# Folding camera quadcopter: product brief

**Who and why**
- Travelling photographers and small survey teams want good aerial pictures from a craft that fits a shoulder bag.
- We sell it under our own brand, with batteries and propellers as spares. A contract maker builds it.

**What it must do**
- Carry a stabilised camera with a one-inch, 20-megapixel sensor. It pans at least 80° to each side, tilts from straight down to 35° above the horizon, and stays level when the craft banks 35°.
- Hover for 0.58 hours (about 35 minutes) on one charge.
- Lift up to 0.809 kg of extra load under the body, in calm, level flight.
- Sense obstacles in all six directions.
- Survive a hard landing on two legs at five times its own weight.
- Let the user change battery and propellers without tools. A propeller of the wrong hand must not fit.

**Size and mass**
- Ready to fly, without extra load: 1.35 kg at most.
- Folded, propellers on: 265 x 210 x 125 mm at most.
- Battery: 100 Wh at most, for cabin baggage.

**Must fit**
- A USB Type-C plug with a 12.35 x 6.5 mm overmould, and a microSD card.

**Environment**
- Outdoors, in strong sun and dry weather.

**Volume, cost and maker**
- 20,000 a year.
- Factory cost: USD 480 at most, with camera and one battery.
- The maker moulds plastics and assembles consumer electronics; it buys in metal pieces.
- Its plastic moulds can have three slides at most.
- Assembly is bench work, with no shimming or matching of pieces to one craft.

---

**What the brief means in numbers**

I plan for 1.191 kg, so each rotor hovers at 1.191 x 9.81 / 4 = 2.9 N. With 0.809 kg more, it is 4.9 N. A landing at five times the weight is 58 N, so I take 30 N on each of two legs. Height z is measured from the ground.

**Design decisions**

1. **Propellers of 226 mm, driven directly.** For a given lift, ideal rotor power goes with 1/diameter. A 178 mm propeller would need 27% more and miss the hover time. Front and rear axes are 228 mm apart, so discs of 254 mm would overlap by 26 mm in plan, and the lower one would work in the upper one's wash.

2. **Three cells, 82 Wh now and 98 Wh at release.** A hover takes 140 W; for 0.58 h that is 81 Wh. Three 7.1 Ah cells at 11.55 V hold 82 Wh, with nothing left for landing. A fourth would make 109 Wh, over the cabin limit.

3. **Motors of 950 rpm/V.** At 9,000 rpm each rotor gives 6.4 N and needs 0.09 N m.
   - The motor is rated at 0.08 N m and peaks at 0.15, so full thrust is for bursts.
   - Hovering at 2 kg needs 0.09 x 4.9 / 6.4 = 0.069 N m, which it can hold.
   - Two 3 x 7 x 3 bearings carry each shaft. A wave washer preloads them with 10 N, above the thrust.

4. **Arms on two levels.** The arms are about 145 mm from hinge to motor and must pass each other beside a body 223 mm long. On one level, the folded arms and blades of both pairs would need room side by side; on two levels they lie over each other. So the front arms' underside lies at 69.5 mm, and the rear propellers end just under 65 mm. The price is an order: rear arms fold first, because the front legs sweep across them.

5. **A frame carries the arms; the shells only cover.** A landing puts 30 N x 142 mm = 4.3 N m into a rear hinge. Over the 18.9 mm between its upper and lower holds, that is 226 N.
   - A 3 mm pin in a 1.2 mm shell would press 226 / (3 x 1.2) = 63 MPa, too much for PC-ABS.
   - The frame, of PA6-GF30, holds each hinge's top in a 3 mm lug. A 1.5 mm stainless tie holds the pins' feet, at 226 / (3 x 1.5) = 50 MPa.

6. **Moulded arms.** Carbon tubes would be lighter, but 80,000 a year with separate ends don't suit the cost aim. Each arm is a PA6-GF30 channel, 9.8 mm wide and about 20 mm deep, closed by a bonded floor.

7. **A sprung cam in each hinge.** It holds the arm open and folded without a lock to operate. The spring's 60 N on 45° flanks at 4.9 mm gives 0.29 N m before friction; greased, the arm lets go at an estimated 0.5 N m. Rotor and headwind ask for an estimated 0.23. In both positions the ridge rests part-way up a groove, so it presses the arm on its stop.

8. **The battery slides in from behind.** The frame can then be a closed tube round it, stiffer than a tray open at the top. Two side latches hold it. Four 20 A blades a pole carry 80 A, against 39 A at full thrust and 63 A at the motors' limit.

9. **Three gimbal axes under the nose.** Two axes would save a motor, but panning would turn the whole craft. Flat hollow-shaft motors, rated at 5 mN m and peaking at 12, let the leads pass inside.
   - Pitch: about 80 g in a 35 mm cube has 1.6 x 10⁻⁵ kg m². Reaching 300°/s in 0.05 s takes 1.7 mN m.
   - Yaw also swings yoke and roll motor: about 4.5 mN m, estimated. Roll lies between.
   - The zinc camera back balances the lens. Four silicone dampers carry the gimbal.

10. **Six stereo pairs, each on its own aluminium bar.** Seats in the shell would let a flexing skin change the aim. Keys set each camera's rotation, so nobody aligns pairs by hand.

11. **Handed bayonets for the propellers.** Push down, turn a quarter. The clockwise lugs are 13.2 mm long, and the other entry takes 11.9. The anticlockwise lugs are 4.2 mm wide, and the other entry takes 3.0.

12. **Air cooling.** The weather is dry, so the body can have open slots. A blower pushes air over a die-cast sink on the 4 W processor and out through the flanks.

**Making, at 20,000 a year**

- Shells and battery case: moulded PC-ABS, in a sun-resistant grade for the shells and a V0 grade for the battery. Shell walls are 1.2 mm with 1.5° draft. Top shell and frame each use all three slides.
- Frame, arms, legs, hubs, couplings, blades and gimbal carrier: moulded PA6-GF30.
- Hinge cams: metal injection moulded 42CrMo4, hardened. Pins and rivets: cold headed.
- Ties, stereo bars and connector plate: stamped.
- Gimbal bracket, yaw arm, yoke, pitch caps, camera case and heat sink: die-cast aluminium; camera back: die-cast zinc.
- Motor bases, caps and shafts, lens ring and idler pin: turned. Springs: coiled.
- Doors and foot pads: moulded TPE. Dampers: pressed silicone. Lamp lenses: moulded PC. Boards: FR4.
- Bought: cells, camera module, vision cameras, stators and magnet rings, gimbal motors, bearings, blower, sensors, connectors and screws.

**Wires through moving joints**

- Three 1.5 mm motor wires and a lamp lead pass round each hinge pin, under the spring. A loop in the body gives up the 10 mm that folding winds in.
- Front arms also carry an antenna cable into the leg.
- The gimbal has 40 micro-coax cores in four leads.

**Assembly and service**

1. Build the motors; fit motor, lamp, wires, floor and leg to each arm.
2. Load pin, spring and cams into the barrel and close them with a clip, so each arm arrives as one unit.
3. Set the arms into the frame; screw on both ties.
4. Solder the arm wires to the motor board and screw it on; fit the main board with sink and blower.
5. Add the top shell with its cameras, then the chin.
6. Plug all leads in under the main board; close the belly with six screws.
7. Hook in the gimbal, plug it in, fit its cover.
8. Slide in the battery, twist on the propellers, calibrate.

The gimbal comes off first, as its bracket is screwed to the belly; removing the belly then exposes every main-board socket. Changing an arm means unsoldering its wires.

**Check against the brief**

The model that follows doesn't yet have the changes called for under hover and extra load; both hold up its release, and so do the test of the battery latches and all else left open below.

- Camera: met for each movement alone. Pan ±100°, tilt 135° down to 45° up, roll ±45°, 20-megapixel module. Not together: panned 80° in a 35° bank, looking 35° up takes 69° of tilt. The nose and the gimbal's own mount would fill that view, so the buyer must agree to do without it.
- Hover: not met once charge is kept for landing. The whole charge gives 82 / 140 = 0.586 h, with no reserve. The controller lands the craft when a tenth of the charge is left, after 0.9 x 0.586 = 0.53 h, so the craft needs bigger cells: 11.55 V x 8.5 Ah is 98 Wh. The 318 g of cells grow by a fifth, or 63 g, so 0.58 h takes about 140 x (1.254 / 1.191)^1.5 x 0.58 = 88 Wh and leaves a tenth for landing. That holds up to 1.26 kg. The battery case is full, so case, frame and shells must lengthen; the first two alone gain about 9 g, so other pieces must get lighter. What that does to mass, hover and landing loads has to be worked out, then tested.
- Extra load: met for calm, level flight only. Thrust is 4 x 6.4 / 19.6 = 1.3 times the weight. The belly is 26 to 29.5 mm off the ground and has no mount, so the load must be flat and strapped on, and it may cover the downward sensors. Since it could drop on someone, a latching mount on the frame must hold it; its place and mass have to be worked out. The sensors are spread along the belly, so a load this low can't clear their view: a setting for loaded flight makes the craft ignore them and land slowly, with the pilot steering by sight.
- Six directions: a stereo pair looks each way; its range against the stopping distance has to be worked out. With extra load, not met downward: unless the buyer agrees to steering by sight, the sensors must move.
- Hard landing: to be tested. I estimate 140 MPa in the rear tie's narrowest section, against a yield of about 205. Two legs on one side load the ties' screws and posts harder; that sum comes first.
- Tool-free changes, wrong hand refused: met. A battery lost in flight brings the craft down, and in a plain 1.2 mm wall the latch hooks would catch by only 1.1 mm. So the frame's wall is 1.6 mm thick round their windows, the hooks catch by 1.5 mm and each latch travels 2.1 mm. The top shell leaves no room for more, and a pull and shake test must prove the depth.
- Mass: met by this model, 1.191 kg. The bigger cells make it 1.254 kg; whether longer shells and the load's mount stay within the last 96 g is to be checked, but the hover's limit of 1.26 kg is tighter.
- Folded size: met, 236 x 189 x 109 mm with straight blades; the bigger cells add some 18 mm of length, which stays within 265.
- Battery: met, 82 Wh now and 98 Wh with the bigger cells.
- Ports: met at nominal sizes. The 14 x 7 mm openings pass the 11 mm card and leave 0.8 and 0.25 mm a side round the plug, so the fit in height is to be tested on moulded pieces.
- Sun and dry weather: to be tested. The battery's cap lies in the sun too, so its V0 grade must also resist light. The craft isn't sealed against rain.
- Volume: 80 craft a working day suit tooled processes; assembly has still to be timed.
- Cost: not costed; quotes must show USD 480 or less before release. Moulded arms, hand folding and stamped bars serve it.
- Three slides, no matching: met; no mould needs more than three, and keys, shoulders and stops do the aligning.

design.py (build123d, millimetres) builds the pieces and their assembly, and ends with product, the parts list, where each made piece names the folder of its shop programs. Its other words: bodies: what moves as one, the first standing still; joins: how the copies of a body hold; joints: a tree, each at 0 in the pose drawn; stops: copies that meet at the end of a range; followers: pushed along until they touch; springs: their two ends; cables: drawn only; order: each copy with the way it comes from, and how far; show: about six seconds of the product at work; yearly: how many are made in a year; spec: the ratings, loads, sizes and flows of such a product; drives: what moves each axis; tools: tool points with their payload; balances: it walks, flies, swims or balances. Part 1 of 4:

FILE: design.py
"""Folding camera quadcopter with a three-axis gimbal. The nose points to -y, the craft's left side to +x."""

import math
from bisect import bisect
from functools import cache
from itertools import accumulate

from build123d import *


SIDES = (1, -1)
CUT, KEEP = Mode.SUBTRACT, Mode.INTERSECT
FAR = 200
WALL, DRAFT = 1.2, 1.5  # of the shells
ROOT_R, SHUT_OFF, GATE_SINK = WALL / 2, 3, 0.6  # round of inside corners, lean of edges where a mould's halves meet, and the room for a gate's vestige

# ---------------------------------------------------------------- shells
NOSE_SEAM, FLANK_SEAM, HIP_SEAM = 81, 60, 38
CHIN_END, FLANK_END, SHELL_END = -41, 36, 74
# Hull rows: station, half width at the seam, height of the shoulder, height of the crest, share of the half width that is corner, share of the rise that is crown
BACK = [(-132.5, 4, 81.5, 83, 0.6, 0.1), (-131.5, 12, 81.5, 86.5, 0.6, 0.08), (-129, 19, 81.5, 90, 0.6, 0.06), (-125, 26.5, 81.5, 93, 0.56, 0.05),
        (-120.5, 34, 81.5, 95, 0.52, 0.05), (-116, 38.3, 81.5, 96, 0.54, 0.04), (-108, 40.8, 81.5, 97.2, 0.6, 0.04), (-96, 42.4, 81.5, 98.3, 0.64, 0.04),
        (-82, 43, 81.5, 99.3, 0.66, 0.04), (-68, 42.4, 81.5, 100.3, 0.68, 0.04), (-56, 41.5, 83, 101, 0.68, 0.04), (-49, 37, 87, 101.4, 0.62, 0.06),
        (-45, 32.3, 89.5, 101.6, 0.54, 0.08), (-41, 29.3, 90, 101.8, 0.48, 0.1), (-37, 28.9, 89.5, 101.9, 0.48, 0.1), (-24, 28.9, 88, 102.2, 0.5, 0.09),
        (-17, 28.9, 86, 108.3, 0.52, 0.06), (0, 28.9, 85, 108.6, 0.52, 0.06), (20, 28.9, 85, 108.4, 0.52, 0.06), (38, 28.7, 85, 108.2, 0.52, 0.06),
        (58, 27.7, 84, 107.8, 0.54, 0.06), (67, 27.2, 84, 107, 0.56, 0.06), (SHELL_END, 26.4, 84, 104.5, 0.56, 0.06)]
CHIN_DEPTHS = [(80.5, 79, 0.6), (80.5, 76, 0.6), (80.5, 72.5, 0.58), (80.5, 70, 0.5), (80.5, 68.5, 0.42), (80.2, 67.6, 0.38), (79, 66.6, 0.32), (77.5, 65.5, 0.3),
               (76, 64, 0.3), (73.5, 61.6, 0.29), (70, FLANK_SEAM, 0.27), (67, FLANK_SEAM, 0.19), (64.5, FLANK_SEAM, 0.11), (63.5, FLANK_SEAM, 0.07), (63.5, FLANK_SEAM, 0.07)]
CHIN = [(*row[:2], *depth, 0.002) for row, depth in zip(BACK, CHIN_DEPTHS)]
BAY_ROOF = 87
BAY = [(-120, 7, 68, 72, 0.6, 0.05), (-118, 15, 72, 80, 0.5, 0.03), (-113.5, 22.5, 76, 85.5, 0.4, 0.01), (-107, 28.5, 79, BAY_ROOF, 0.26, 0.002), (-98, 30, 80, BAY_ROOF, 0.22, 0.002),
       (-84, 29.5, 80, BAY_ROOF, 0.22, 0.002), (-76, 26.5, 80, BAY_ROOF, 0.25, 0.002), (-68, 21.5, 77, 84, 0.3, 0.01), (-58, 20.5, 68, 74.5, 0.3, 0.01), (-45, 21.5, 58, 63, 0.2, 0.01)]
BELLY_Z, BELLY_HALF = 29.5, 29.45
BELLY = [(-60, 28, 38, 27.5, 0.32, 0.02), (-52, 28.7, 39, 28.8, 0.32, 0.02), *((y, BELLY_HALF, 40, BELLY_Z, 0.32, 0.02) for y in (CHIN_END, 0, 38)), (56, 29, 40, BELLY_Z, 0.32, 0.02)]
CHEEK = [(-57.5, FLANK_SEAM + 1), (-53.5, 45), (-58.5, 26)]  # the belly's hollow front edge
# Rear lobes: station, half width, crest above, crest below
HIP_Z, DECK_Z = 26, 51
HIP = [(37, 26, 51, 31), (42.5, 33.5, 53.3, 27.5), (47, 39, 54, HIP_Z), (55, 42.3, 54, HIP_Z), (63, 41.2, 52.8, HIP_Z), (72, 38.3, DECK_Z, HIP_Z), (79, 35.5, DECK_Z, 27), (82.5, 32, 50.2, 28), (84.5, 26, 47.5, 31)]
HIP_TOP = [(y, half, min(45, top - 6), top, 0.29, 0.005) for y, half, top, _ in HIP]
HIP_BOTTOM = [(y, half, bottom + 4.6, bottom, 0.13, 0.005) for y, half, _, bottom in HIP]
# Air slots, from end to end in y and z
UPPER_SLOTS = [((26.3 - 9.1 * k, 82.5), (20.3 - 9.1 * k, 65.5)) for k in range(5)]
LOWER_SLOTS = [((22.3 - 8.5 * k, 54), (30.6 - 8.5 * k, 40)) for k in range(3)] + [((-10.6 - 10 * k, 54), (-6.3 - 10 * k, 46.8)) for k in range(3)]
UPPER_SLOT_W, LOWER_SLOT_W, SCOOP_LONG, SCOOP_DEEP = 1.8, 3, 4, 0.45
VENT_Y, VENT_LONG, VENT_WIDE, VENT_BARS, VENT_PITCH = -20.8, 46, 6.4, 17, 2.3
DOOR_Y, DOOR_Z, DOOR_LONG, DOOR_HIGH = -11, 39.9, 23, 8.8
DOOR_T, PORT_LONG, PORT_HIGH = 0.6, 14, 7  # the port takes a USB Type-C overmould of 12.35 x 6.5, or a microSD card
STRAP_Y, STRAP_D, STRAP_BARB, DOOR_PULL = 9.2, 1.4, 2.6, 6
GRILLE_ARC, GRILLE_TOP, GRILLE_SLOTS, GRILLE_PITCH = (-33.3, -43), 35, 14, 3.1
BULKHEAD_Y = -44.5
BEZEL_TOP, BEZEL_Y, BEZEL_R = 86.5, -83.7, 48.9  # the band is curved about that station

# Screws from below
PILOT, CLEAR, BOSS_D = 1.6, 2.2, 4.2  # for thread-forming screws of 2 mm
CHIN_SCREWS, CHIN_SEAT = [(35, -108.5), (35, -74)], 73
BELLY_SCREWS, POST_FOOT = [(22, -34.3), (22, 27)], 34
TAIL_SCREW, TAIL_SEAT = (32, 70), 32
SPIGOT = 0.8  # each boss stands that deep in its seat, and so locates its shell
FRAME_SCREW = (18, -59)
EAR_SCREW, PLATE_SCREW = (13.2, -40.8), (8, -37)

# Vision cameras and other sensors
EYE_X, EYE_Y, EYE_D = 30, -124.5, 15
STEREO_Y, UP_Z, SIDE_X, SIDE_Z = (19.5, 59.5), 109.4, 27.2, 100
SIDE_BOSS = [(0, 12.1, 12), (5, 14.4, 12.7), (17, 22, 13.6)]  # depth behind the face, length, height
TAIL_X, TAIL_Y = 24, 90.5
DOWN = [(-10.5, BELLY_Z - 0.7), (52, HIP_Z - 0.3)]  # station and face
CAMERA_D, WINDOW_D = 10, 12
CAMERA_L, FLANGED_L, KEY, KEY_OFFSET = 8, 6, (6, 2.4), 1.7  # face to shoulder, and the key behind it, off the axis
BAR_W, BAR_T, BAR_END, JOGGLE_Y, JOGGLE_ANGLE = 5.4, 1.5, 4.7, 39, 30  # the bars that carry the stereo pairs
SONAR, SONAR_D = (12.6, -25.5), 12
LIGHT_Y, LIGHT_PITCH, LIGHT_D = 26.5, 9, 11
GNSS_Y, GNSS_POSTS = -88, [(16, -98), (16, -79)]
IMU_Y = -56

# ---------------------------------------------------------------- frame, boards and battery
TUNNEL_Z, TUNNEL_W, TUNNEL_H, TUNNEL_R, TUNNEL_DRAFT = 72.1, 48.7, 41.8, 5.7, 0.5  # at the shell's end
TUNNEL_FRONT, TUNNEL_END, WING_ROOT = -39, 66.8, 19.4
MOTOR_BOARD_Z, MOTOR_BOARD, MOTOR_BOARD_SCREWS = 96.7, (34, -48, 45), [(13.5, -36), (13.5, 40)]
MAIN_BOARD_Z, MAIN_BOARD, MAIN_BOARD_SCREWS, PORT_X = 37.6, (38, -31, 42), [(15.5, -27), (15.5, 38)], 26.5
BOARD_T, HARNESS_HOLE, POWER_LEAD, SIGNAL_LEAD = 1.0, (15.9, -44.3), (-14, -45), (13.6, -45)
PORT_Z = MAIN_BOARD_Z + BOARD_T + 1.65  # axis of the USB Type-C receptacle
PORT_WALL = BELLY_HALF - (FLANK_SEAM - PORT_Z) * math.tan(math.radians(DRAFT)) - WALL  # the belly's inner face there
BRIDGE_Y, PHASE_PITCH, PHASE_X, LAMP_LANDS = (-15, 19), 10.5, 15, ((6.5, -36.8), (6.5, -33.2))  # on the motor board, for a front and a rear arm
# Sockets under the main board, which lies open until the belly goes on
SOCKETS = {"front camera": (16.6, 6), "fore side camera": (16.6, 10), "aft side camera": (16.6, 14), "top camera": (16.6, 18), "tail camera": (9.5, 39.5), "sonar": (14.2, -11.5),
           "fore down camera": (-4, -6.2), "aft down camera": (-4, 39.5), "landing light": (4, 39.5), "fan": (-12, -21.5), "receiver": (15.5, -21), "inertial module": (-16.5, -21.5),
           "motor board": (16.2, -0.6), "gimbal": (3, -27.3), "power": (-9.5, -28.5)}
ANTENNA_SOCKETS = [(-15.8, 24), (-15.8, 30)]
PROCESSOR_Y, SINK_Z, FAN_Y, FINS = 14, 40.8, -17, 8
PLUG_Y, PLUG_Z, PLUG_W, BLADES = -43.6, 86, 21, range(-9, 10, 2)  # four blades for each pole, and the two of the bus between them
CASE_GAP, CASE_WALL, FLANGE_END = 0.2, 1.2, 75.2
CELL, CELL_Y, PACK_BOARD_Y = (43.6, 92.5, 11.5), -31.5, -33  # over the stack the case leaves 2.7 mm in front and 4.3 behind, for it to swell by 8 to 12 %
PACK_BOARD, PACK_SEATS, SWELL_PAD = (42, 35), (19.4, 14.4), (24, 60, 3.6)
CUSHION, CUSHION_PAPER = (22, 16, 1.8), (24, 0.25)
CELL_TABS, KEY_LEAD, NTC_LEAD = [(12, -14.8), (-18.3, 6), (-15.5, -15.6), (-12.5, -15.6)], (-14.5, 15.3), (-14, 13.1)  # plus, minus and the two taps, and two leads, on the board
PACK_VOLTS, FULL_AMPS, PEAK_AMPS = 11.55, 39, 63
CAP = [(FLANGE_END, 26.3, 104.2, 51.3), (78, 25.6, 102.6, 51.5), (81, 23.6, 100, 52.2), (83, 21, 97, 53.6), (84.2, 17.5, 93, 56.5)]  # station, half width, top, bottom
BUTTON_Z, BUTTON_D, GAUGE_Z = 75, 15, 89
LATCH_Z, LATCH_H, LATCH_X, LATCH_Y, LATCH_TRAVEL, LATCH_TIP = 75, 24, 29.6, 67.2, 2.1, 25.8  # the hook's tip catches the frame by 1.5
LATCH_SPRING_X, LATCH_SPRING_Y, LATCH_STEM = 12, 72, (12, 3)
LATCH_CHEEK = (15.5, LATCH_STEM[0] / 2 + 0.7)  # the ribs above and below each stem

# ---------------------------------------------------------------- arms
# Hinge place, floor of the barrel, heading of the left arm, fold, motor place, pod deck, crest at the root and at the knee, knee, edge of the pocket, lean of the leg, splay of the stowed blades
FRONT = dict(hinge=(32, -55), z=71, heading=-20, fold=110, motor=(164, -114), deck=80.5, crest=(90.5, 90), knee=111, pocket=CHIN_END - 0.9, lean=5, splay=7, hand=-1)
REAR = dict(hinge=(32.5, 53.5), z=30.5, heading=22, fold=108, motor=(161, 114), deck=37, crest=(48, 46), knee=108, pocket=39.5, lean=0, splay=19, hand=1)
CORNERS = [(FRONT, 1), (FRONT, -1), (REAR, 1), (REAR, -1)]
BARREL_D, BARREL_H = 17, 15.5
BEAM = (-1.6, 8.2)  # the beam's flanks, beside the hinge axis
STEP = (21, 15.5)  # where the beam begins on each flank
POD_D, POD_H = 27.2, 11
ARM_WALL, FLOOR_T, FLOOR_START, LEDGE = 1.3, 1.2, 11, 0.45
LEG_TOP, LEG_FOOT, LEG_WALL, LEG_SCREW, PAD_T = (15, 9.4), (12, 7.6), 1.1, 8.9, 1.5
LEG_FLANGE_T, LEG_POST, LEG_GATE = 2, (7.4, 6.7), (8.6, 0.5)  # the last is the place and height of the gate's pad
LAMP_Z, LAMP_W, LAMP_H, LAMP_BACK, LAMP_R = -5.7, 13, 6.4, 11.2, 14.7
LAMP_BOARD = (10.2, 5.6, 0.8)  # it leaves the ends of the lens's rim free for the gate
# Hinge cartridge, heights over the barrel's floor
PIN_D, COLLAR_T, SPRING_SEAT, CAM_Z, CAM_H, CAM_D, CAM_EARS = 3, 0.8, 3.8, 11.1, 2.6, 10.2, (13.2, 3)
WIRE_WAY, WIRE_RING, WIRE_MOUTH = 2.8, (2.7, 7.2), (124, 282)  # the mouth spans the whole fold, so that it never meets the wires
GROOVE, FLANK, GROOVE_ANGLE, RIDGE_ANGLE, RIDGE_R, RIDGE_H = 1.5, 45, 28, 35, 4.9, 1.4
JOURNAL_D, NECK_D, STUB_EARS, STUB_H, LUG_Z, LUG_T, LUG_D = 12, 6.3, (8.8, 2.6), 2.1, BARREL_H + 0.3, 3, 11.6
NECK_H = LUG_T - 0.1  # once the fixed cam bears on the frame, the clip is free of it
PEG_ANGLE, PEG_WIDTH, PEG_H = 125, 30, 2.3
# Steel ties hold the lower ends of the hinge pins to the frame: half of each outline, and its screw
TIE_T, TIE_CORNER, TIE_SINK = 1.5, 1.5, 4
FRONT_TIE = [(18, -42.9), (20, -41.4), (25, -41.4), (36.5, -52), (36.5, -57.5), (33.5, -60), (28, -59.5), (20.5, -49)], (22.5, -44.6)
REAR_TIE = [(18, 68.5), (35, 58.5), (37.5, 55), (36.5, 50), (32, 48.5), (17, 54.5), (8, 58)], (16.2, 61)

# ---------------------------------------------------------------- motors and propellers, heights over the pod deck
CAN_D, CAP_Z, CAP_TOP, CAP_SLOTS, CAP_SLOT_R, CAP_SLOT_W, CAP_SLOT_ARC = 27, 13, 16, 6, 10.8, 1.5, 34
BASE_D, BASE_Z, BASE_T, BASE_PCD, DECK_T = 18.5, -2.2, 3, 14, 1.6
TUBE_D, TUBE_TOP, STATOR_Z, STATOR_D, STATOR_H = 9.4, 11.6, 3.2, 22, 8
SHAFT_D, SHAFT_ENDS, BEARING_D, BEARING_H, WASHER_T = 3, (-4.2, 27.3), 7, 3, 0.5
SHAFT_COLLAR = (4, 0.6)  # the cap is pressed onto it, and the upper bearing lies under it
COUPLING_D, COUPLING_TOP, COUPLING_SEAT, LUG_TOP, COUPLING_SCREW = 19.4, 20.2, 17.7, 19, (7.3, 45)
HUB_Z, HUB_BAR, PLATE_Z, HUB_TOP, HUB_W, STEM_D = 21.2, 22.8, 25.8, 27.5, 9, 8.8
# Each hand has its own lugs: the clockwise ones are too long for the other's entry, the anticlockwise ones too wide
CW_LUGS, CCW_LUGS, LUG_H, SEAT_DEPTH = (13.2, 2.6), (11.6, 4.2), 1.3, 0.5
RIVET_TOP, RIVET_HEAD, RIVET_RECESS = 26.9, 4.2, (1.5, 0.6)
RIVET_FOOT, RIVET_D, RIVET_TAIL, RIVET_SET = 21.6, 3, 2.3, (3.2, 0.45)
PROP_D, PIVOT_R, PROP_ANGLES = 226, 8.5, (45, 133, 135, 49)
BLADE_Z, ROOT_H, ROOT_D, BLADE_EDGE = 24.3, 2.92, 8.6, 0.85
# Blade rows: radius, leading edge, its height, trailing edge, its height, thickness
BLADE = [(10.5, 3.2, 0, -3.2, 0, 2.75), (14, 4, 0.15, -4, -0.2, 2.75), (18, 5.2, 0.6, -6.5, -2.2, 2.8), (23, 7.4, 1.3, -13, -6.2, 2.5), (29, 8.6, 1.7, -18.5, -8.8, 2.3), (36, 8.8, 1.7, -20, -9, 2.1),
         (48, 8.5, 1.4, -18.8, -7, 1.9), (62, 7.9, 0.9, -16.8, -5.2, 1.7), (76, 7.1, 0.4, -14.8, -4.1, 1.5), (90, 6.1, -0.1, -12.8, -3.3, 1.35), (99, 4.8, -0.6, -11.5, -3.1, 1.25),
         (105, 2.6, -1.1, -10.6, -3, 1.15), (109.5, -0.6, -1.7, -9.9, -2.9, 1.1), (PROP_D / 2 - 0.4, -4.8, -2.4, -9.3, -2.9, 1)]

# ---------------------------------------------------------------- gimbal, about the point where its axes meet
GIMBAL_Y, GIMBAL_Z = -102, 43
CASE_W, CASE_H, CASE_CORNER, CASE_FRONT, CASE_BACK = 35, 34, 7.5, -17.5, 15.5
RING_D, RING_L, GLASS_D, GLASS_SEAT, LENS_D = 29, 5.5, 25, 1.3, 22
MODULE_L = 26  # behind the case's face
FLAT_D, FLAT_L, FLAT_SCREW, STUB_D = 16, 6, 5, 4  # the flat motors
CUP_D, PITCH_X, YOKE_Y, YOKE_T, YAW_Z = 19, 18, 27.4, 3, 30
DAMPERS, DAMPER_X, DAMPER_L, DAMPER_NECK, EAR_T = [(48.5, 0.5), (0, 35.5)], 12.7, 6, 3.6, 1.5
CARRIER_SPINE = [(6, 37.2), (26, 37.2), (43, 16), (43.8, -4)]  # its outer face, in y and z
BRACKET_SPINE = [(-6, 42.6), (29, 42.6), (53.5, 17), (55.4, -9.5)]
SPINE_W, SPINE_T, HOOK_Y = 14, 1.6, -6


# ================================================================ sketches and features that many pieces use
def level(z):
    return Plane.XY.offset(z)


def across(y):
    """Sketch in x and z; it extrudes to -y."""
    return Plane.XZ.offset(-y)


def along(x):
    """Sketch in y and z; it extrudes to +x."""
    return Plane.YZ.offset(x)


def polar(radius, degrees):
    return radius * math.cos(math.radians(degrees)), radius * math.sin(math.radians(degrees))


def slope(degrees):
    return math.tan(math.radians(degrees))


def pairs(*places):
    """Each place, and its twin on the craft's right."""
    return [(side * x, *rest) for x, *rest in places for side in SIDES]


def outline(plane, points, radius=0):
    with BuildSketch(plane) as sketch:
        Polygon(*points, align=None)
        if radius:
            fillet(sketch.vertices(), radius)
    return sketch.sketch


def pads(plane, width, height, places=((0, 0),), radius=0, turn=0):
    with BuildSketch(plane) as sketch:
        with Locations(*places):
            if radius:
                RectangleRounded(width, height, radius, rotation=turn)
            else:
                Rectangle(width, height, rotation=turn)
    return sketch.sketch


def span(plane, u0, u1, v0, v1, radius=0):
    return pads(plane, abs(u1 - u0), abs(v1 - v0), [((u0 + u1) / 2, (v0 + v1) / 2)], radius)


def discs(plane, d, places=((0, 0),)):
    with BuildSketch(plane) as sketch:
        with Locations(*places):
            Circle(d / 2)
    return sketch.sketch


def oval(plane, long, high, place):
    with BuildSketch(plane) as sketch:
        with Locations(place):
            Ellipse(long / 2, high / 2, rotation=180)
    return sketch.sketch


def slots(plane, width, ends):
    with BuildSketch(plane) as sketch:
        for a, b in ends:
            SlotCenterPoint(((a[0] + b[0]) / 2, (a[1] + b[1]) / 2), b, width)
    return sketch.sketch


def hexagon(plane, flats, places=((0, 0),), turn=0):
    with BuildSketch(plane) as sketch:
        with Locations(*places):
            RegularPolygon(flats / 2, 6, major_radius=False, rotation=turn)
    return sketch.sketch


def cones(plane, d, length, places=((0, 0),), draft=1.0, mode=Mode.ADD):
    """Drafted bosses or cored holes, d across on the plane; a negative length runs against its normal."""
    far = d - 2 * abs(length) * slope(draft)
    ends = (d / 2, far / 2) if length > 0 else (far / 2, d / 2)
    with Locations(*(plane * Pos(u, v, length / 2) for u, v in places)):
        if draft:
            Cone(*ends, abs(length), mode=mode)
        else:
            Cylinder(d / 2, abs(length), mode=mode)


def turned(profile, mode=Mode.ADD, at=Plane.XY):
    """Revolves (radius, height) points about the normal of a plane."""
    side = Plane(at.origin, x_dir=at.x_dir, z_dir=-at.y_dir)
    revolve(outline(side, profile), Axis(at.origin, at.z_dir), mode=mode)


def mirrored(part, about=Plane.XZ):
    with BuildPart() as twin:
        add(part.mirror(about))
    return twin.part


def fair(rows):
    """A curve through the rows that never overshoots them: gives the row at any station."""
    stations = [row[0] for row in rows]
    rates = [[(v - u) / (b[0] - a[0]) for u, v in zip(a, b)] for a, b in zip(rows, rows[1:])]
    slopes = [rates[0], *([2 * p * q / (p + q) if p * q > 0 else 0 for p, q in zip(a, b)] for a, b in zip(rates, rates[1:])), rates[-1]]

    def row_at(s):
        s = min(max(s, stations[0]), stations[-1])
        k = min(bisect(stations, s), len(rows) - 1) - 1
        h = stations[k + 1] - stations[k]
        t = (s - stations[k]) / h
        return [(1 + 2 * t) * (1 - t) ** 2 * a + t * (1 - t) ** 2 * h * p + t * t * (3 - 2 * t) * b + t * t * (t - 1) * h * q
                for a, b, p, q in zip(rows[k], rows[k + 1], slopes[k], slopes[k + 1])]
    return row_at


def inset(rows, wall, side):
    """The row at any station of a hull that lies a wall further in; a negative wall lies further out."""
    row_at = fair(rows)
    ball = [(wall * math.sin(math.radians(a)), wall * math.cos(math.radians(a))) for a in range(-80, 81, 10)]
    least = min if wall > 0 else max

    def inner(s):
        _, low, high, shoulder, crest, corner, crown = row_at(s)
        near = [(row_at(s + shift), depth) for shift, depth in ball]
        top = side * least(side * row[4] - depth for row, depth in near)
        rise = max(side * (top - shoulder), 0.6 * side * (crest - shoulder))
        return s, -least(-row[1] - depth for row, depth in near), least(row[2] - depth for row, depth in near), top - side * rise, top, corner, crown
    return inner


def arch(row, seam, base, draft, spot):
    """One section of a hull: a flat base, two drafted flanks, two corners and a crown."""
    s, low, high, shoulder, crest, corner, crown = row
    side = math.copysign(1, crest - shoulder)
    middle, rise = (low + high) / 2, abs(crest - shoulder)
    lean = min(slope(draft), 0.25 * (high - low) / rise)
    half = (high - low) / 2 - lean * side * (shoulder - seam)
    flat, drop = half * (1 - corner), rise * crown
    up, out = 0.56 * (rise - drop), 0.56 * (half - flat)
    fall = min(2 * drop / flat, 0.7 * (rise - drop) / out)
    foot = half + lean * abs(shoulder - base)
    bend = [(half, 0), (half - lean * up, up), (flat + out, rise - drop - fall * out), (flat, rise - drop)]
    runs = [[(foot, -abs(shoulder - base)), bend[0]], bend, [bend[3], (0, rise - drop + fall * flat), (-flat, rise - drop)],
            [(-u, v) for u, v in reversed(bend)], [(-half, 0), (-foot, -abs(shoulder - base))], [(-foot, -abs(shoulder - base)), (foot, -abs(shoulder - base))]]
    return Wire([Edge.make_bezier(*(spot(s, middle + u, shoulder + side * v) for u, v in run)) for run in runs])


def hull(rows, seam, base, wall=0.0, start=None, end=None, draft=DRAFT, pitch=4.5, lengthwise="y"):
    """A fair solid lofted through arches, from its base to its crest. With a wall it is the room inside; start and end are stations."""
    rows = [row if len(row) == 7 else (row[0], -row[1], *row[1:]) for row in rows]
    side = math.copysign(1, rows[0][4] - rows[0][3])
    row_at = inset(rows, wall, side) if wall else fair(rows)
    start = rows[0][0] + wall if start is None else start
    end = rows[-1][0] - wall if end is None else end
    fine = [(s := start + (end - start) * k / 600, *row_at(s)[1:]) for k in range(601)]
    run = [0, *accumulate(math.hypot(b[0] - a[0], max(abs(b[i] - a[i]) for i in (1, 2, 4))) for a, b in zip(fine, fine[1:]))]
    station_at = fair([(r, row[0]) for r, row in zip(run, fine)])
    count = max(round(run[-1] / pitch), 6)
    stations = [station_at(run[-1] * k / count)[1] for k in range(count + 1)]
    spot = (lambda s, u, z: (u, s, z)) if lengthwise == "y" else (lambda s, u, z: (s, u, z))
    return Solid.make_loft([arch((s, *row_at(s)[1:]), seam, base - side * wall, draft, spot) for s in stations])


# ================================================================ the skin of the body; with a wall, the room inside it
def tail_cones(wall):
    for side in SIDES:
        turned([(0, 76 + wall), (11 - wall, 76 + wall), (7.6 - wall, TAIL_Y - 0.3 - wall), (5 - wall, TAIL_Y - wall), (0, TAIL_Y - wall)],
               at=Plane((side * TAIL_X, 0, HIP_SEAM), x_dir=(0, 0, -1), z_dir=(0, 1, 0)))


def tail_draft(wall, side):
    """Leans the flat end of the lobes away from their seam."""
    line = [(HIP[-1][0] - wall - rise * slope(DRAFT), HIP_SEAM + side * rise) for rise in (-2, 18)]
    extrude(outline(along(0), [*line, (FAR, line[1][1]), (FAR, line[0][1])]), 50, both=True, mode=CUT)


@cache
def upper_skin(wall=0.0):
    with BuildPart() as skin:
        add(hull(BACK, NOSE_SEAM, 35, wall, end=SHELL_END))
        add(hull(HIP_TOP, HIP_SEAM, 25, wall, pitch=3.5))
        tail_draft(wall, 1)
        tail_cones(wall)
    return skin.part


@cache
def lower_skin(wall=0.0):
    with BuildPart() as skin:
        add(hull(BELLY, FLANK_SEAM, 63, wall, start=BELLY[0][0] - wall, pitch=8))
        add(hull(HIP_BOTTOM, HIP_SEAM, 51, wall, pitch=3.5))
        tail_draft(wall, -1)
        tail_cones(wall)
    return skin.part


@cache
def chin_skin(wall=0.0):
    return hull(CHIN, NOSE_SEAM, 84, wall, end=CHIN_END + 2 + wall, pitch=4)


@cache
def bay(wall=0.0):
    return hull(BAY, 62, 52, -wall, draft=4, pitch=4)


def under_seam():
    """Side view of all that lies below the top shell's rim."""
    return outline(along(0), [(-FAR, 0), (-FAR, NOSE_SEAM), (CHIN_END - 0.6, NOSE_SEAM), (CHIN_END + 0.6, FLANK_SEAM), (FLANK_END - 1, FLANK_SEAM),
                              (FLANK_END + 1, HIP_SEAM), (FAR, HIP_SEAM), (FAR, 0)])


# ================================================================ openings that two pieces share
def hinge_place(arm, side):
    return Pos(side * arm["hinge"][0], arm["hinge"][1], arm["z"]) * Rot(0, 0, arm["heading"] if side > 0 else 180 - arm["heading"])


def hinge_pockets(arm, z):
    """Plan of the room that barrel and neck sweep."""
    x, y = arm["hinge"]
    out, beside = polar(30, arm["heading"]), polar(BARREL_D / 2 + 0.3, arm["heading"] + 90 * arm["hand"])
    corner = (x + beside[0], y + beside[1])
    plan = [(x - 6, y), corner, (corner[0] + out[0], corner[1] + out[1]), (corner[0] + out[0], arm["pocket"]), (x - 6, arm["pocket"])]
    with BuildSketch(level(z)) as sketch:
        for side in SIDES:
            Polygon(*[(side * u, v) for u, v in plan][::side], align=None)
        with Locations(*pairs((x, y))):
            Circle(BARREL_D / 2 + 0.5)
    return sketch.sketch


def open_pockets(arm, z, deep, mode):
    """From their floor or ceiling; their edges lean, so that they widen toward the seam"""
    extrude(hinge_pockets(arm, z), deep, taper=-SHUT_OFF, mode=mode)


def bezel_face(grow=0.0):
    """The band between the eyes, seen from the front."""
    half = [(EYE_X, BEZEL_TOP + 1.2 + grow), (18, BEZEL_TOP + grow)], [(13 - grow, NOSE_SEAM - grow), (23 - grow, 75 - grow), (EYE_X, 74 - grow)]
    left = lambda points: [(-x, z) for x, z in reversed(points)]
    return outline(across(-112), [*half[0], *left(half[0]), *left(half[1]), *half[1]])


@cache
def bezel_opening():
    with BuildPart() as opening:
        turned([(40, 70), (55, 70), (55, 92), (40, 92)], at=Plane((0, BEZEL_Y, 0), x_dir=(0, 1, 0), z_dir=(0, 0, 1)))
        extrude(bezel_face(0.05), 30, mode=KEEP)
        cones(across(EYE_Y + 10), EYE_D + 0.45, 20, pairs((EYE_X, NOSE_SEAM)), draft=1)
    return opening.part


def vent_plan(z, shrink=0.0):
    reach = (VENT_LONG - VENT_WIDE) / 2
    return slots(level(z), VENT_WIDE + 0.9 - 2 * shrink, [((-reach, VENT_Y), (reach, VENT_Y))])


def grille_plan(z, grow=0.0):
    middle, corner = GRILLE_ARC
    with BuildSketch(level(z)) as sketch:
        with BuildLine():
            ThreePointArc((-30.5, corner + grow), (0, middle + grow), (30.5, corner + grow))
            Polyline((30.5, corner + grow), (30.5, -70), (-30.5, -70), (-30.5, corner + grow))
        make_face()
    return sketch.sketch


def before_cheeks():
    with BuildSketch(along(0)) as sketch:
        with BuildLine():
            ThreePointArc(*CHEEK)
            Polyline(CHEEK[2], (-80, CHEEK[2][1]), (-80, CHEEK[0][1]), CHEEK[0])
        make_face()
    return sketch.sketch


def tail_eyes(side):
    """Seats of the rear cameras, and the flutes round them on one side of the seam."""
    cones(across(TAIL_Y - 4), CAMERA_D + 0.1, -6, pairs((TAIL_X, HIP_SEAM)), draft=0, mode=CUT)
    for x, z in pairs((TAIL_X, HIP_SEAM)):
        for k in range(1, 9):
            u, v = polar(1, side * 20 * k)
            with Locations(Plane((x + 8.8 * u, TAIL_Y - 2.6, z + 8.8 * v), z_dir=(-0.24 * u, 1, -0.24 * v))):
                Cylinder(0.8, 4, mode=CUT)


def countersinks(places, z):
    for x, y in places:
        turned([(0, -3), (2, -3), (2, 0.15), (CLEAR / 2, 1.05), (CLEAR / 2, 8), (0, 8)], CUT, Plane((x, y, z)))


def boss_seats(places, z):
    """Shallow cups, with a lead-in, for the feet of the bosses that stand on z."""
    cones(level(z), BOSS_D - 0.1, SPIGOT + 0.1, places, draft=-8, mode=CUT)


def scoops(ends, width):
    """Shallow ramps that lead the air out of the slots in both flanks, and run out ahead of each."""
    flank = lambda z: BELLY_HALF - abs(z - FLANK_SEAM) * slope(DRAFT)
    for side in SIDES:
        for (y0, z0), (y1, z1) in ends:
            sections = []
            for z in (z0 + 0.3 * width, z1 - 0.3 * width):
                y = y0 + (y1 - y0) * (z - z0) / (z1 - z0)
                out = y - SCOOP_LONG
                sections.append(outline(level(z), [(side * x, v) for x, v in [(flank(z) - SCOOP_DEEP, y), (flank(z) + 0.1, out), (flank(z) + 1, out), (flank(z) + 1, y)]][::side]))
            loft(sections, mode=CUT)


def side_camera_bores(side, mode):
    cones(along(side * (SIDE_X + 1)), CAMERA_D + 0.25, -side * 15, [(y, SIDE_Z) for y in STEREO_Y], draft=0.5, mode=mode)


def latch_notches(mode):
    for side in SIDES:
        extrude(span(along(side * 23), LATCH_Y - 0.3, SHELL_END + 3, LATCH_Z - LATCH_H / 2 - 0.3, LATCH_Z + LATCH_H / 2 + 0.3, 2), side * 10, taper=-1, mode=mode)


# ================================================================ shells
@cache
def make_top_shell():
    with BuildPart() as shell:
        add(upper_skin())
        extrude(slots(level(105.5), 24.8, [((0, STEREO_Y[0]), (0, STEREO_Y[1] - 1))]), UP_Z - 105.5, taper=52)
        for side in SIDES:
            for y in STEREO_Y:
                loft([oval(along(side * (SIDE_X - depth)), long, high, (y, SIDE_Z)) for depth, long, high in SIDE_BOSS])
        add(upper_skin(WALL), mode=CUT)
        extrude(under_seam(), 60, both=True, mode=CUT)
        # hinge pockets, bezel, scoop and battery latches
        open_pockets(FRONT, FRONT["z"] + LUG_Z, -8, CUT)
        open_pockets(REAR, REAR["z"] + LUG_Z, -12, CUT)
        add(bezel_opening(), mode=CUT)
        extrude(vent_plan(110), -16, taper=SHUT_OFF, mode=CUT)
        latch_notches(CUT)
        extrude(slots(along(0), UPPER_SLOT_W, UPPER_SLOTS), 40, both=True, mode=CUT)
        scoops(UPPER_SLOTS, UPPER_SLOT_W)
        # cameras
        for side in SIDES:
            side_camera_bores(side, CUT)
        cones(level(UP_Z + 1), WINDOW_D + 0.1, -1.6, [(0, y) for y in STEREO_Y], draft=0, mode=CUT)
        cones(level(UP_Z), CAMERA_D + 0.1, -6, [(0, y) for y in STEREO_Y], draft=0, mode=CUT)
        tail_eyes(1)
        # screw bosses, and the ribs that hold each stereo bar by its middle
        feet = [(pairs(*CHIN_SCREWS), CHIN_SEAT + 1.5), (pairs(FRAME_SCREW), FRONT["z"] + LUG_Z + LUG_T - SPIGOT), (pairs(TAIL_SCREW), TAIL_SEAT + 1.5)]
        with BuildPart(mode=Mode.PRIVATE) as bosses:
            for places, z in feet:
                cones(level(z), BOSS_D - 0.2, 22, places, draft=-0.5)
            middle = sum(STEREO_Y) / 2
            extrude(pads(level(SIDE_Z - 4), 1, 14, pairs((SIDE_X - CAMERA_L + 0.55, middle))), 9, taper=-0.5)
            extrude(pads(level(UP_Z - FLANGED_L), 1, 14, [(KEY_OFFSET + side * 1.7, middle) for side in SIDES]), 6, taper=-1)
            extrude(span(level(HIP_SEAM), -6, 6, TAIL_Y - CAMERA_L + 0.04, TAIL_Y - CAMERA_L + 1.3), 12, taper=-0.5)
            add(upper_skin(WALL / 2), mode=KEEP)
        add(bosses.part)
        for places, z in feet:
            cones(level(z), PILOT + 0.05, 7.2, places, draft=0.5, mode=CUT)
    return shell.part


@cache
def make_chin():
    with BuildPart() as chin:
        add(chin_skin())
        add(chin_skin(WALL), mode=CUT)
        extrude(under_seam(), 60, both=True, mode=KEEP)
        open_pockets({**FRONT, "pocket": CHIN_END + 3}, FRONT["z"] - 0.3, 14, CUT)
        add(bezel_opening(), mode=CUT)
        with BuildPart(mode=Mode.PRIVATE) as inside:
            add(bay(WALL))
            cones(level(CHIN_SEAT + 1.5 + SPIGOT), 6.2, -17, pairs(*CHIN_SCREWS), draft=-1)
            add(hull(CHIN, NOSE_SEAM, 95, WALL / 2, end=CHIN_END + 2, pitch=4), mode=KEEP)
        add(inside.part)
        fillet([edge for edge in chin.edges(Select.NEW) if edge.length > 20 and abs(edge.center().X) > 20], ROOT_R)  # along the bay's flanks and round the bosses
        add(bay(), mode=CUT)
        cones(level(CHIN_SEAT), 4.1, -14, pairs(*CHIN_SCREWS), draft=-1, mode=CUT)
        cones(level(CHIN_SEAT), CLEAR, 2, pairs(*CHIN_SCREWS), draft=0, mode=CUT)
        boss_seats(pairs(*CHIN_SCREWS), CHIN_SEAT + 1.5)
        extrude(span(level(55), -26.5, 26.5, BAY[-1][0] + WALL + 0.3, CHIN_END + 5), 7, mode=CUT)  # way for the cables
        # window for the gimbal bracket's hook, and posts for the satellite receiver
        extrude(span(level(BAY_ROOF - 3), -4.3, 4.3, GIMBAL_Y + HOOK_Y - 0.3, GIMBAL_Y + HOOK_Y + 4), 6, mode=CUT)
        cones(level(BAY_ROOF + 0.6), 2.2, 5.4, pairs(*GNSS_POSTS))
    return chin.part


def belly_core(depth):
    """What lies that deep inside the belly's skin, beside the doors."""
    row = fair([(y, -half, half, *rest) for y, half, *rest in BELLY])(DOOR_Y)
    section = arch((DOOR_Y - 30, row[1] + depth, row[2] - depth, row[3], row[4] + depth, *row[5:]), FLANK_SEAM, 63 + depth, DRAFT, lambda s, u, z: (u, s, z))
    return Solid.extrude(Face(section), (0, 60, 0))


def door_outline(side, grow=0.0):
    return pads(along(side * 24), DOOR_LONG + grow, DOOR_HIGH + grow, [(DOOR_Y, DOOR_Z)], 1.2)


def port_outline(side, grow=0.0):
    return pads(along(side * 24), PORT_LONG + grow, PORT_HIGH + grow, [(DOOR_Y, PORT_Z)], 1.4 + grow / 2)


def door_opening(side, depth=DOOR_T):
    """The recess for the door's flange, the port in it, and the hole for the strap."""
    with BuildPart() as opening:
        extrude(door_outline(side, 0.2), side * 8)
        add(belly_core(depth), mode=CUT)
        extrude(port_outline(side), side * 8)
        cones(along(side * 24), STRAP_D + 0.3, side * 8, [(DOOR_Y + side * STRAP_Y, PORT_Z)], draft=0)
    return opening.part


@cache
def make_belly():
    with BuildPart() as belly:
        add(lower_skin())
        add(lower_skin(WALL), mode=CUT)
        with BuildPart(mode=Mode.PRIVATE) as inside:
            extrude(grille_plan(GRILLE_TOP + WALL, WALL), -12, taper=-1)
            extrude(span(level(20), -40, 40, -80, BULKHEAD_Y), 30, mode=CUT)
            extrude(outline(along(0), [(BULKHEAD_Y, GRILLE_TOP + 1), (BULKHEAD_Y + 1.6, GRILLE_TOP + 1), (BULKHEAD_Y + 1.2, FLANK_SEAM - 1), (BULKHEAD_Y + 0.25, FLANK_SEAM - 1)]), 31, both=True)
            fillet(inside.edges(Select.NEW).filter_by(Axis.X).sort_by(Axis.Y)[-1], ROOT_R)
            cones(level(POST_FOOT + SPIGOT), 5.8, -7, pairs(*BELLY_SCREWS), draft=-1)
            cones(level(TAIL_SEAT + 1.5 + SPIGOT), 6.2, -10, pairs(TAIL_SCREW), draft=-1)
            extrude(pads(level(DOWN[0][1] + FLANGED_L), 1, 14, [(KEY_OFFSET + side * 1.7, 7) for side in SIDES]), -6, taper=-1)  # they hold the lower stereo bar
            cones(level(BELLY_Z + 4), SONAR_D + 2, -5, pairs(SONAR), draft=-1)
            add(lower_skin(WALL / 2), mode=KEEP)
        add(inside.part)
        # round roots for the rings, ribs and bosses on the floor, and behind the bulkhead
        roots = belly.edges(Select.NEW).filter_by(lambda edge: edge.center().Y > BULKHEAD_Y + 1)
        fillet([edge for edge in roots if edge.center().Y > SONAR[1] - SONAR_D / 3 or edge.center().Z > DOOR_Z], ROOT_R)
        for y, face in DOWN:
            turned([(0, face), (7, face), (9, face + 1.1), (9, face + 1.4), (0, face + 1.4)], at=Plane((0, y, 0)))
        extrude(under_seam(), 60, both=True, mode=KEEP)
        extrude(span(level(FLANK_SEAM), -50, 50, -80, 0), 10, mode=CUT)
        extrude(before_cheeks(), 40, both=True, mode=CUT)
        extrude(grille_plan(GRILLE_TOP), -12, taper=-1, mode=CUT)
        open_pockets(REAR, REAR["z"] - 0.3, 12, CUT)
        # air slots and doors
        extrude(pads(level(FLANK_SEAM), 3.6, 4, [(5.6 * k, BULKHEAD_Y + 0.8) for k in range(-4, 5)]), -19, taper=1, mode=CUT)
        extrude(slots(along(0), LOWER_SLOT_W, LOWER_SLOTS), 40, both=True, mode=CUT)
        scoops(LOWER_SLOTS, LOWER_SLOT_W)
        for side in SIDES:
            add(door_opening(side), mode=CUT)
        # sensors
        cones(level(BELLY_Z + 5), SONAR_D + 0.05, -7, pairs(SONAR), draft=-0.5, mode=CUT)
        for y, face in DOWN:
            cones(level(face + 0.6), WINDOW_D + 0.1, -2, [(0, y)], draft=0, mode=CUT)
            cones(level(face), CAMERA_D + 0.1, 4, [(0, y)], draft=0, mode=CUT)
        extrude(slots(level(BELLY_Z - 1), LIGHT_D + 0.1, [((0, LIGHT_Y - LIGHT_PITCH / 2), (0, LIGHT_Y + LIGHT_PITCH / 2))]), 4, mode=CUT)
        tail_eyes(-1)
        # screws and the gimbal's socket
        countersinks(pairs(*BELLY_SCREWS), BELLY_Z + 0.6)
        cones(level(TAIL_SEAT), 4.1, -8, pairs(TAIL_SCREW), draft=-1, mode=CUT)
        cones(level(TAIL_SEAT), CLEAR, 2, pairs(TAIL_SCREW), draft=0, mode=CUT)
        boss_seats(pairs(TAIL_SCREW), TAIL_SEAT + 1.5)
        boss_seats(pairs(*BELLY_SCREWS), POST_FOOT)
        extrude(slots(level(GRILLE_TOP + 0.6), BOSS_D, [((x, y), (x, y - 1.5)) for x, y in pairs(EAR_SCREW)]), 4, taper=1)
        cones(level(GRILLE_TOP - 1), PILOT, 7, pairs(EAR_SCREW), draft=0, mode=CUT)
        cones(level(GRILLE_TOP + 0.6), 3.6, -2.8, pairs(PLATE_SCREW))
        cones(level(GRILLE_TOP + 0.6), 3.6, 1.4, pairs(PLATE_SCREW))
        cones(level(GRILLE_TOP - 3), 1.3, 6, pairs(PLATE_SCREW), draft=0, mode=CUT)
        extrude(pads(level(GRILLE_TOP - 1), 8, 1.4, [(0, PLATE_SCREW[1])]), 3, mode=CUT)
    return belly.part


@cache
def make_slotted_cover():
    with BuildPart() as cover:
        add(lower_skin())
        add(lower_skin(WALL), mode=CUT)
        extrude(grille_plan(GRILLE_TOP - 0.1, -0.15), -12, mode=KEEP)
        extrude(before_cheeks(), 40, both=True, mode=CUT)
        cones(level(GRILLE_TOP - EAR_T), 5.2, BELLY_Z + 0.7 + EAR_T - GRILLE_TOP, pairs(EAR_SCREW), draft=-1)
        countersinks(pairs(EAR_SCREW), BELLY_Z + 0.1)
        places = [(k - (GRILLE_SLOTS - 1) / 2) * GRILLE_PITCH for k in range(GRILLE_SLOTS)]
        extrude(slots(level(25), 1.7, [((x, -53.2), (x, -45.4)) for x in places]), 9.5, mode=CUT)
    return cover.part

def make_port_door():
    """About the middle of the belly, for the left side. Its flange lies in a recess; pulled out, it swings aside on its barbed strap."""
    with BuildPart() as door:
        extrude(door_outline(1), 8)
        add(belly_core(DOOR_T), mode=CUT)
        with BuildPart(mode=Mode.PRIVATE) as plug:  # its lip springs out behind the wall, and its hollow takes the card's end
            extrude(port_outline(1, 0.7), 8)
            add(belly_core(WALL + 0.15), mode=KEEP)
            extrude(port_outline(1, 0.1), 8)
            add(belly_core(WALL + 0.9), mode=CUT)
            extrude(port_outline(1, -1.6), PORT_WALL - 24 - 0.2, mode=CUT)
        add(plug.part)
        add(belly_core(0), mode=KEEP)
        turned([(0, -DOOR_PULL - 2), (STRAP_D / 2 - 0.2, -DOOR_PULL - 2), (STRAP_BARB / 2, -DOOR_PULL - 0.4), (STRAP_BARB / 2, -DOOR_PULL), (STRAP_D / 2, -DOOR_PULL), (STRAP_D / 2, 0.9), (0, 0.9)],
               at=Plane((PORT_WALL, DOOR_Y + STRAP_Y, PORT_Z), x_dir=(0, 0, 1), z_dir=(1, 0, 0)))
        extrude(slots(along(PORT_WALL + 0.6), 1.1, [((DOOR_Y - 5, DOOR_Z + 1.8), (DOOR_Y + 5, DOOR_Z + 1.8))]), 2, mode=CUT)  # nail groove
    return door.part


def bezel_band(depth):
    """Section of the curved band; depth runs in from its face."""
    return [(BEZEL_R - depth - back, z) for back, z in ((2.4, 73), (0, NOSE_SEAM), (1.6, 89))]


def make_nose_bezel():
    eyes = pairs((EYE_X, NOSE_SEAM))
    with BuildPart() as bezel:
        turned(bezel_band(0) + bezel_band(2.2)[::-1], at=Plane((0, BEZEL_Y, 0), x_dir=(0, 1, 0), z_dir=(0, 0, 1)))
        extrude(bezel_face(), 30, mode=KEEP)
        cones(across(EYE_Y), EYE_D, -CAMERA_L, eyes, draft=1)
        cones(across(EYE_Y), EYE_D - 1.6, 5, eyes, draft=-25, mode=CUT)
        cones(across(EYE_Y), 12.7, -1.2, eyes, draft=0, mode=CUT)
        cones(across(EYE_Y), 11.9, -1.2 - GATE_SINK, eyes, draft=0, mode=CUT)  # takes the vestige of the ring's gate and spare glue
        cones(across(EYE_Y), CAMERA_D + 0.05, -9, eyes, draft=-0.5, mode=CUT)
    return bezel.part


def make_eye_ring():
    with BuildPart() as ring:
        turned([(CAMERA_D / 2 + 0.03, 0), (6.32, 0), (6.32, 1.1), (6.1, 1.3), (CAMERA_D / 2 + 0.03, 1.3)])
    return ring.part


def back_section(y, at, drop=0.0):
    _, half, shoulder, crest, corner, crown = fair(BACK)(y)
    return Face(arch((at, -half + drop, half - drop, shoulder, crest - drop, corner, crown), NOSE_SEAM, 80, DRAFT, lambda s, u, z: (u, s, z)))


def make_vent_insert():
    front, rear = VENT_Y - VENT_WIDE / 2, VENT_Y + VENT_WIDE / 2
    with BuildPart() as vent:
        extrude(back_section(rear, front - 2, 0.2), 12, dir=(0, 1, 0))
        extrude(outline(along(0), [(front - 3, 90), (rear - 2.9, 90), (rear - 1.3, 112), (front - 3, 112)]), 30, both=True, mode=CUT)
        bars = [(k - (VENT_BARS - 2) / 2) * VENT_PITCH for k in range(VENT_BARS - 1)]
        extrude(pads(level(112), 1.3, 12, [(x, VENT_Y) for x in bars]), -20, taper=0.6, mode=CUT)
        extrude(back_section(front, front - 2, 0.1), 12, dir=(0, 1, 0))
        extrude(back_section(front, front - 2, 1.6), 12, dir=(0, 1, 0), mode=CUT)
        extrude(vent_plan(110, 0.03), -16, taper=SHUT_OFF, mode=KEEP)
    return vent.part


# ================================================================ stereo bars
# Each pair of cameras is keyed and bonded in a bar of its own and stands free in the shell's holes, so that a flexing skin leaves its aim alone.
STEREO_BASE, DOWN_BASE, JOGGLE, JOGGLE_AT = STEREO_Y[1] - STEREO_Y[0], DOWN[1][0] - DOWN[0][0], DOWN[0][1] - DOWN[1][1], JOGGLE_Y - DOWN[0][0]
KEY_WINDOW, WINDOW_CORNER, BAR_CORNER = tuple(size + 0.06 for size in KEY), 0.4, 1


def mirror_image(half):
    """An outline, from its half on the craft's left."""
    return half + [(-x, y) for x, y in reversed(half)]


def straight_bar(base):
    """Outline and windows."""
    return mirror_image([(base / 2 + BAR_END, side * BAR_W / 2) for side in (-1, 1)]), pairs((base / 2, 0))


FRONT_BAR = mirror_image([(17, 7.7), (23, 2.7), (24.5, -BAR_W / 2), (EYE_X + BAR_END, -BAR_W / 2), (EYE_X + BAR_END, BAR_W / 2), (29, 4.7), (20, 12.2)]), pairs((EYE_X, 0))


def flat_bar(plan, windows):
    with BuildPart() as bar:
        extrude(outline(Plane.XY, plan, BAR_CORNER), BAR_T)
        extrude(pads(Plane.XY, *KEY_WINDOW, windows, WINDOW_CORNER), BAR_T, mode=CUT)
    return bar.part


def make_stereo_bar():
    return flat_bar(*straight_bar(STEREO_BASE))


def make_tail_stereo_bar():
    return flat_bar(*straight_bar(2 * TAIL_X))


def make_front_stereo_bar():
    """It arches over the gimbal's bay."""
    return flat_bar(*FRONT_BAR)


def make_lower_stereo_bar():
    """Along x from the fore camera's key; it steps down to the aft one."""
    base, step, middle = DOWN_BASE, JOGGLE_AT, BAR_T / 2
    plan, _ = straight_bar(base)
    with BuildPart() as bar:
        with BuildSketch(Plane.XZ):
            with BuildLine():
                FilletPolyline((-BAR_END - 1, middle), (step, middle), (step + JOGGLE / slope(JOGGLE_ANGLE), middle - JOGGLE), (base + BAR_END + 1, middle - JOGGLE), radius=BAR_T + middle)
            trace(line_width=BAR_T)
        extrude(amount=BAR_W, both=True)
        extrude(outline(Plane.XY, [(x + base / 2, y) for x, y in plan], BAR_CORNER), 10, both=True, mode=KEEP)
        extrude(pads(Plane.XY, *KEY_WINDOW, [(0, 0), (base, 0)], WINDOW_CORNER), 10, both=True, mode=CUT)
    return bar.part


# ================================================================ frame
def tunnel(start, end, grow=0.0, mode=Mode.ADD, rounder=0.0, nose_r=0.0):
    """The battery's tapered room between two stations, grown all round."""
    grow -= (SHELL_END - end) * slope(TUNNEL_DRAFT)
    with BuildPart(mode=Mode.PRIVATE) as room:
        extrude(pads(across(end), TUNNEL_W + 2 * grow, TUNNEL_H + 2 * grow, [(0, TUNNEL_Z)], TUNNEL_R + grow + rounder), end - start, taper=TUNNEL_DRAFT)
        if nose_r:
            fillet(room.edges().group_by(Axis.Y)[0], nose_r)
    add(room.part, mode=mode)


def sector(plane, inner, outer, start, end):
    with BuildSketch(plane) as sketch:
        with BuildLine():
            rims = [CenterArc((0, 0), radius, start, end - start) for radius in (inner, outer)]
            Line(rims[0] @ 0, rims[1] @ 0)
            Line(rims[0] @ 1, rims[1] @ 1)
        make_face()
    return sketch.sketch


def plug_way(mode):
    """Below the deck its sides lean more, since the mould's halves meet on them."""
    below, above = 4, 10
    flare = below * slope(SHUT_OFF)
    loft([span(level(PLUG_Z - 3 + rise), -PLUG_W / 2 - 0.3 - grow, PLUG_W / 2 + 0.3 + grow, PLUG_Y - 3 - grow, TUNNEL_FRONT + 5 + grow)
          for rise, grow in ((0, 0), (below, flare), (below + above, flare + above * slope(1)))], ruled=True, mode=mode)


def cam_socket(arm, side, mode):
    lug = Plane(hinge_place(arm, side)).offset(LUG_Z)
    cones(lug, NECK_D + 0.15, LUG_T, draft=0, mode=mode)
    extrude(pads(lug, STUB_EARS[0] + 0.1, STUB_EARS[1] + 0.05, radius=0.4, turn=side * arm["hand"] * RIDGE_ANGLE), STUB_H + 0.1, mode=mode)


def tie_top(arm):
    return arm["z"] - COLLAR_T


@cache
def make_frame():
    front_lug, rear_lug, floor = FRONT["z"] + LUG_Z, REAR["z"] + LUG_Z, TUNNEL_Z - TUNNEL_H / 2
    (_, front_y), (rear_x, rear_y) = FRONT_TIE[1], REAR_TIE[1]
    with BuildPart() as frame:
        tunnel(TUNNEL_FRONT - 1.7, TUNNEL_END, WALL, rounder=0.7)
        extrude(outline(along(0), [(-45, 45), (TUNNEL_FRONT - 1.1, 45), (TUNNEL_FRONT - 1.7, front_lug), (-45, front_lug)]), 30, both=True, mode=CUT)
        # ribs between the rear wings, and a web between the rear posts, with round roots
        with BuildPart(mode=Mode.PRIVATE) as ribs:
            extrude(pads(level(rear_lug + 0.5), 2 * WING_ROOT - 4, 1.5, [(0, 46.5), (0, 53.5)]), floor - rear_lug - 0.5, taper=-1)
            extrude(pads(level(tie_top(REAR)), 2 * rear_x, 1.2, [(0, rear_y)]), floor - tie_top(REAR), taper=-0.6)
        add(ribs.part)
        fillet(frame.edges(Select.NEW).filter_by(lambda edge: edge.length > WING_ROOT), ROOT_R)
        # front deck and rear wings, with the hinge lugs
        extrude(outline(level(front_lug), mirror_image([(23.4, TUNNEL_FRONT - 1), (25.5, -44), (26, -47.2), (32, -51), (33, -58), (29.5, -64.5)]), 1.5), LUG_T)
        for side in SIDES:
            wing = [(WING_ROOT - 2.4, 44), (20, 44), (32, 49.5), (33.5, 56), (30, 63), (20, 64), (WING_ROOT - 2.4, 64)]
            extrude(outline(level(rear_lug), [(side * x, y) for x, y in wing][::side], 0.8), LUG_T)
            extrude(span(level(rear_lug + 1), side * (WING_ROOT - 2.4), side * WING_ROOT, 45, 63), floor - rear_lug - 1)
            extrude(span(along(side * 25), 58.9, TUNNEL_END - 0.2, LATCH_Z - 5.9, LATCH_Z + 5.9, 1), side * (LATCH_TIP + 0.05 - 25), taper=2)  # thickens the wall round the latch's window
        # posts for the hinge ties, with gussets along the craft
        for (x, y), foot, top, gusset in ((FRONT_TIE[1], tie_top(FRONT), front_lug + 1, [(TUNNEL_FRONT - 1, tie_top(FRONT)), (TUNNEL_FRONT - 1, front_lug + 1), (-51, front_lug + 1), (front_y - 1, tie_top(FRONT))]),
                                          (REAR_TIE[1], tie_top(REAR), floor, [(rear_y, tie_top(REAR)), (rear_y, floor), (46.5, floor), (46.5, rear_lug), (rear_y - 1, tie_top(REAR))])):
            cones(level(foot), BOSS_D, top - foot, pairs((x, y)), draft=-0.5)
            with BuildPart(mode=Mode.PRIVATE) as gussets:
                extrude(pads(level(foot), 2, 40, pairs((x, y))), top - foot, taper=-0.6)
                extrude(outline(along(0), gusset), 30, both=True, mode=KEEP)
            add(gussets.part)
        for arm, side in CORNERS:
            lug, hand = Plane(hinge_place(arm, side)).offset(LUG_Z), side * arm["hand"]
            cones(lug, LUG_D, LUG_T, draft=16 if arm is FRONT else 0)
            cam_socket(arm, side, CUT)
            extrude(sector(lug, JOURNAL_D / 2 + 0.4, BARREL_D / 2 - 0.1, hand * PEG_ANGLE - PEG_WIDTH / 2, hand * PEG_ANGLE + PEG_WIDTH / 2), -PEG_H)
        # bosses for the boards and the belly
        cones(level(MOTOR_BOARD_Z), BOSS_D, -5, pairs(*MOTOR_BOARD_SCREWS), draft=-1)
        cones(level(SINK_Z + 1.5), BOSS_D - 0.2, 10, pairs(*MAIN_BOARD_SCREWS), draft=-0.6)
        cones(level(POST_FOOT), BOSS_D - 0.3, 22, pairs(*BELLY_SCREWS), draft=-0.5)
        tunnel(TUNNEL_FRONT, TUNNEL_END + 1, mode=CUT, nose_r=ROOT_R)
        cones(level(MOTOR_BOARD_Z), PILOT + 0.05, -6, pairs(*MOTOR_BOARD_SCREWS), draft=0.5, mode=CUT)
        cones(level(SINK_Z + 1.5), PILOT + 0.05, 6.5, pairs(*MAIN_BOARD_SCREWS), draft=0.5, mode=CUT)
        cones(level(POST_FOOT), PILOT + 0.05, 7, pairs(*BELLY_SCREWS), draft=0.5, mode=CUT)
        for arm, (_, screw) in ((FRONT, FRONT_TIE), (REAR, REAR_TIE)):
            cones(level(tie_top(arm)), PILOT + 0.1, 9.2, pairs(screw), draft=0.5, mode=CUT)
        cones(level(front_lug), CLEAR, LUG_T, pairs(FRAME_SCREW), draft=0, mode=CUT)
        boss_seats(pairs(FRAME_SCREW), front_lug + LUG_T - SPIGOT)
        # ways for the battery plug and the cables, and windows for the latches
        plug_way(CUT)
        extrude(pads(level(front_lug), 7.4, 5.6, pairs(HARNESS_HOLE), 1.5), LUG_T, mode=CUT)
        extrude(span(along(0), 60.4, 65, LATCH_Z - 4.4, LATCH_Z + 4.4), 30, both=True, mode=CUT)
    return frame.part


def hinge_tie(arm, half, screw):
    """On its underside, in the craft's x and y. A 30 N landing pulls each pin with 230 N, which is 50 MPa in its hole and 140 MPa in the tie's narrowest section."""
    with BuildPart() as tie:
        extrude(outline(Plane.XY, mirror_image(half), TIE_CORNER), TIE_T)
        cones(Plane.XY, PIN_D + 0.05, TIE_T, pairs(arm["hinge"]), draft=0, mode=CUT)
        with Locations(*(Plane((x, y, 0), z_dir=(0, 0, -1)) for x, y in pairs(screw))):
            CounterSinkHole(CLEAR / 2, TIE_SINK / 2, counter_sink_angle=90)
    return tie.part


def make_front_hinge_tie():
    return hinge_tie(FRONT, *FRONT_TIE)


def make_rear_hinge_tie():
    return hinge_tie(REAR, *REAR_TIE)


def make_heat_sink():
    _, front, rear = MAIN_BOARD
    with BuildPart() as sink:
        extrude(span(level(SINK_Z), -14, 14, front + 0.5, rear - 0.5, 2), 1.5)
        cones(level(SINK_Z), 6, 1.5, pairs(*MAIN_BOARD_SCREWS), draft=0)
        cones(level(SINK_Z), 5.2, MAIN_BOARD_Z + BOARD_T - SINK_Z, pairs(*MAIN_BOARD_SCREWS), draft=3)
        extrude(pads(level(SINK_Z + 1.5), 1.6, 34, [((k - (FINS - 1) / 2) * 3.5, 16) for k in range(FINS)], 0.7), 6.3, taper=2.5)
        cones(level(SINK_Z + 1.5), 2.8, -4, pairs(*MAIN_BOARD_SCREWS), draft=4, mode=CUT)
    return sink.part


PLATE_PLAN, PLATE_CORNER, PLATE_T = [(-10.4, -1.6), (-5.5, -2.6), (5.5, -2.6), (10.4, -1.6), (10.4, 1.6), (5.5, 2.6), (-5.5, 2.6), (-10.4, 1.6)], 1, 0.4


def make_connector_plate():
    with BuildPart() as plate:
        extrude(outline(Plane.XY, PLATE_PLAN, PLATE_CORNER), PLATE_T)
        cones(Plane.XY, FLAT_CLEAR, PLATE_T, pairs((PLATE_SCREW[0], 0)), draft=0, mode=CUT)
    return plate.part


# ================================================================ circuit boards
def bare_board(plan, holes, thickness=BOARD_T):
    with BuildPart() as board:
        extrude(outline(Plane.XY, plan, 1), thickness)
        if holes:
            cones(Plane.XY, CLEAR, thickness, holes, draft=0, mode=CUT)
    return board.part


def oblong(wide, front, rear):
    return [(-wide / 2, front), (wide / 2, front), (wide / 2, rear), (-wide / 2, rear)]


def make_motor_board():
    return bare_board(oblong(*MOTOR_BOARD), pairs(*MOTOR_BOARD_SCREWS))


def make_main_board():
    wide, front, rear = MAIN_BOARD
    half = [(wide / 2, front), (wide / 2, DOOR_Y - 9), (PORT_X, DOOR_Y - 9), (PORT_X, DOOR_Y + 9), (wide / 2, DOOR_Y + 9), (wide / 2, rear)]
    return bare_board(mirror_image(half), pairs(*MAIN_BOARD_SCREWS))


def make_battery_board():
    wide, high = PACK_BOARD
    return bare_board(oblong(wide, -high / 2, high / 2), [])
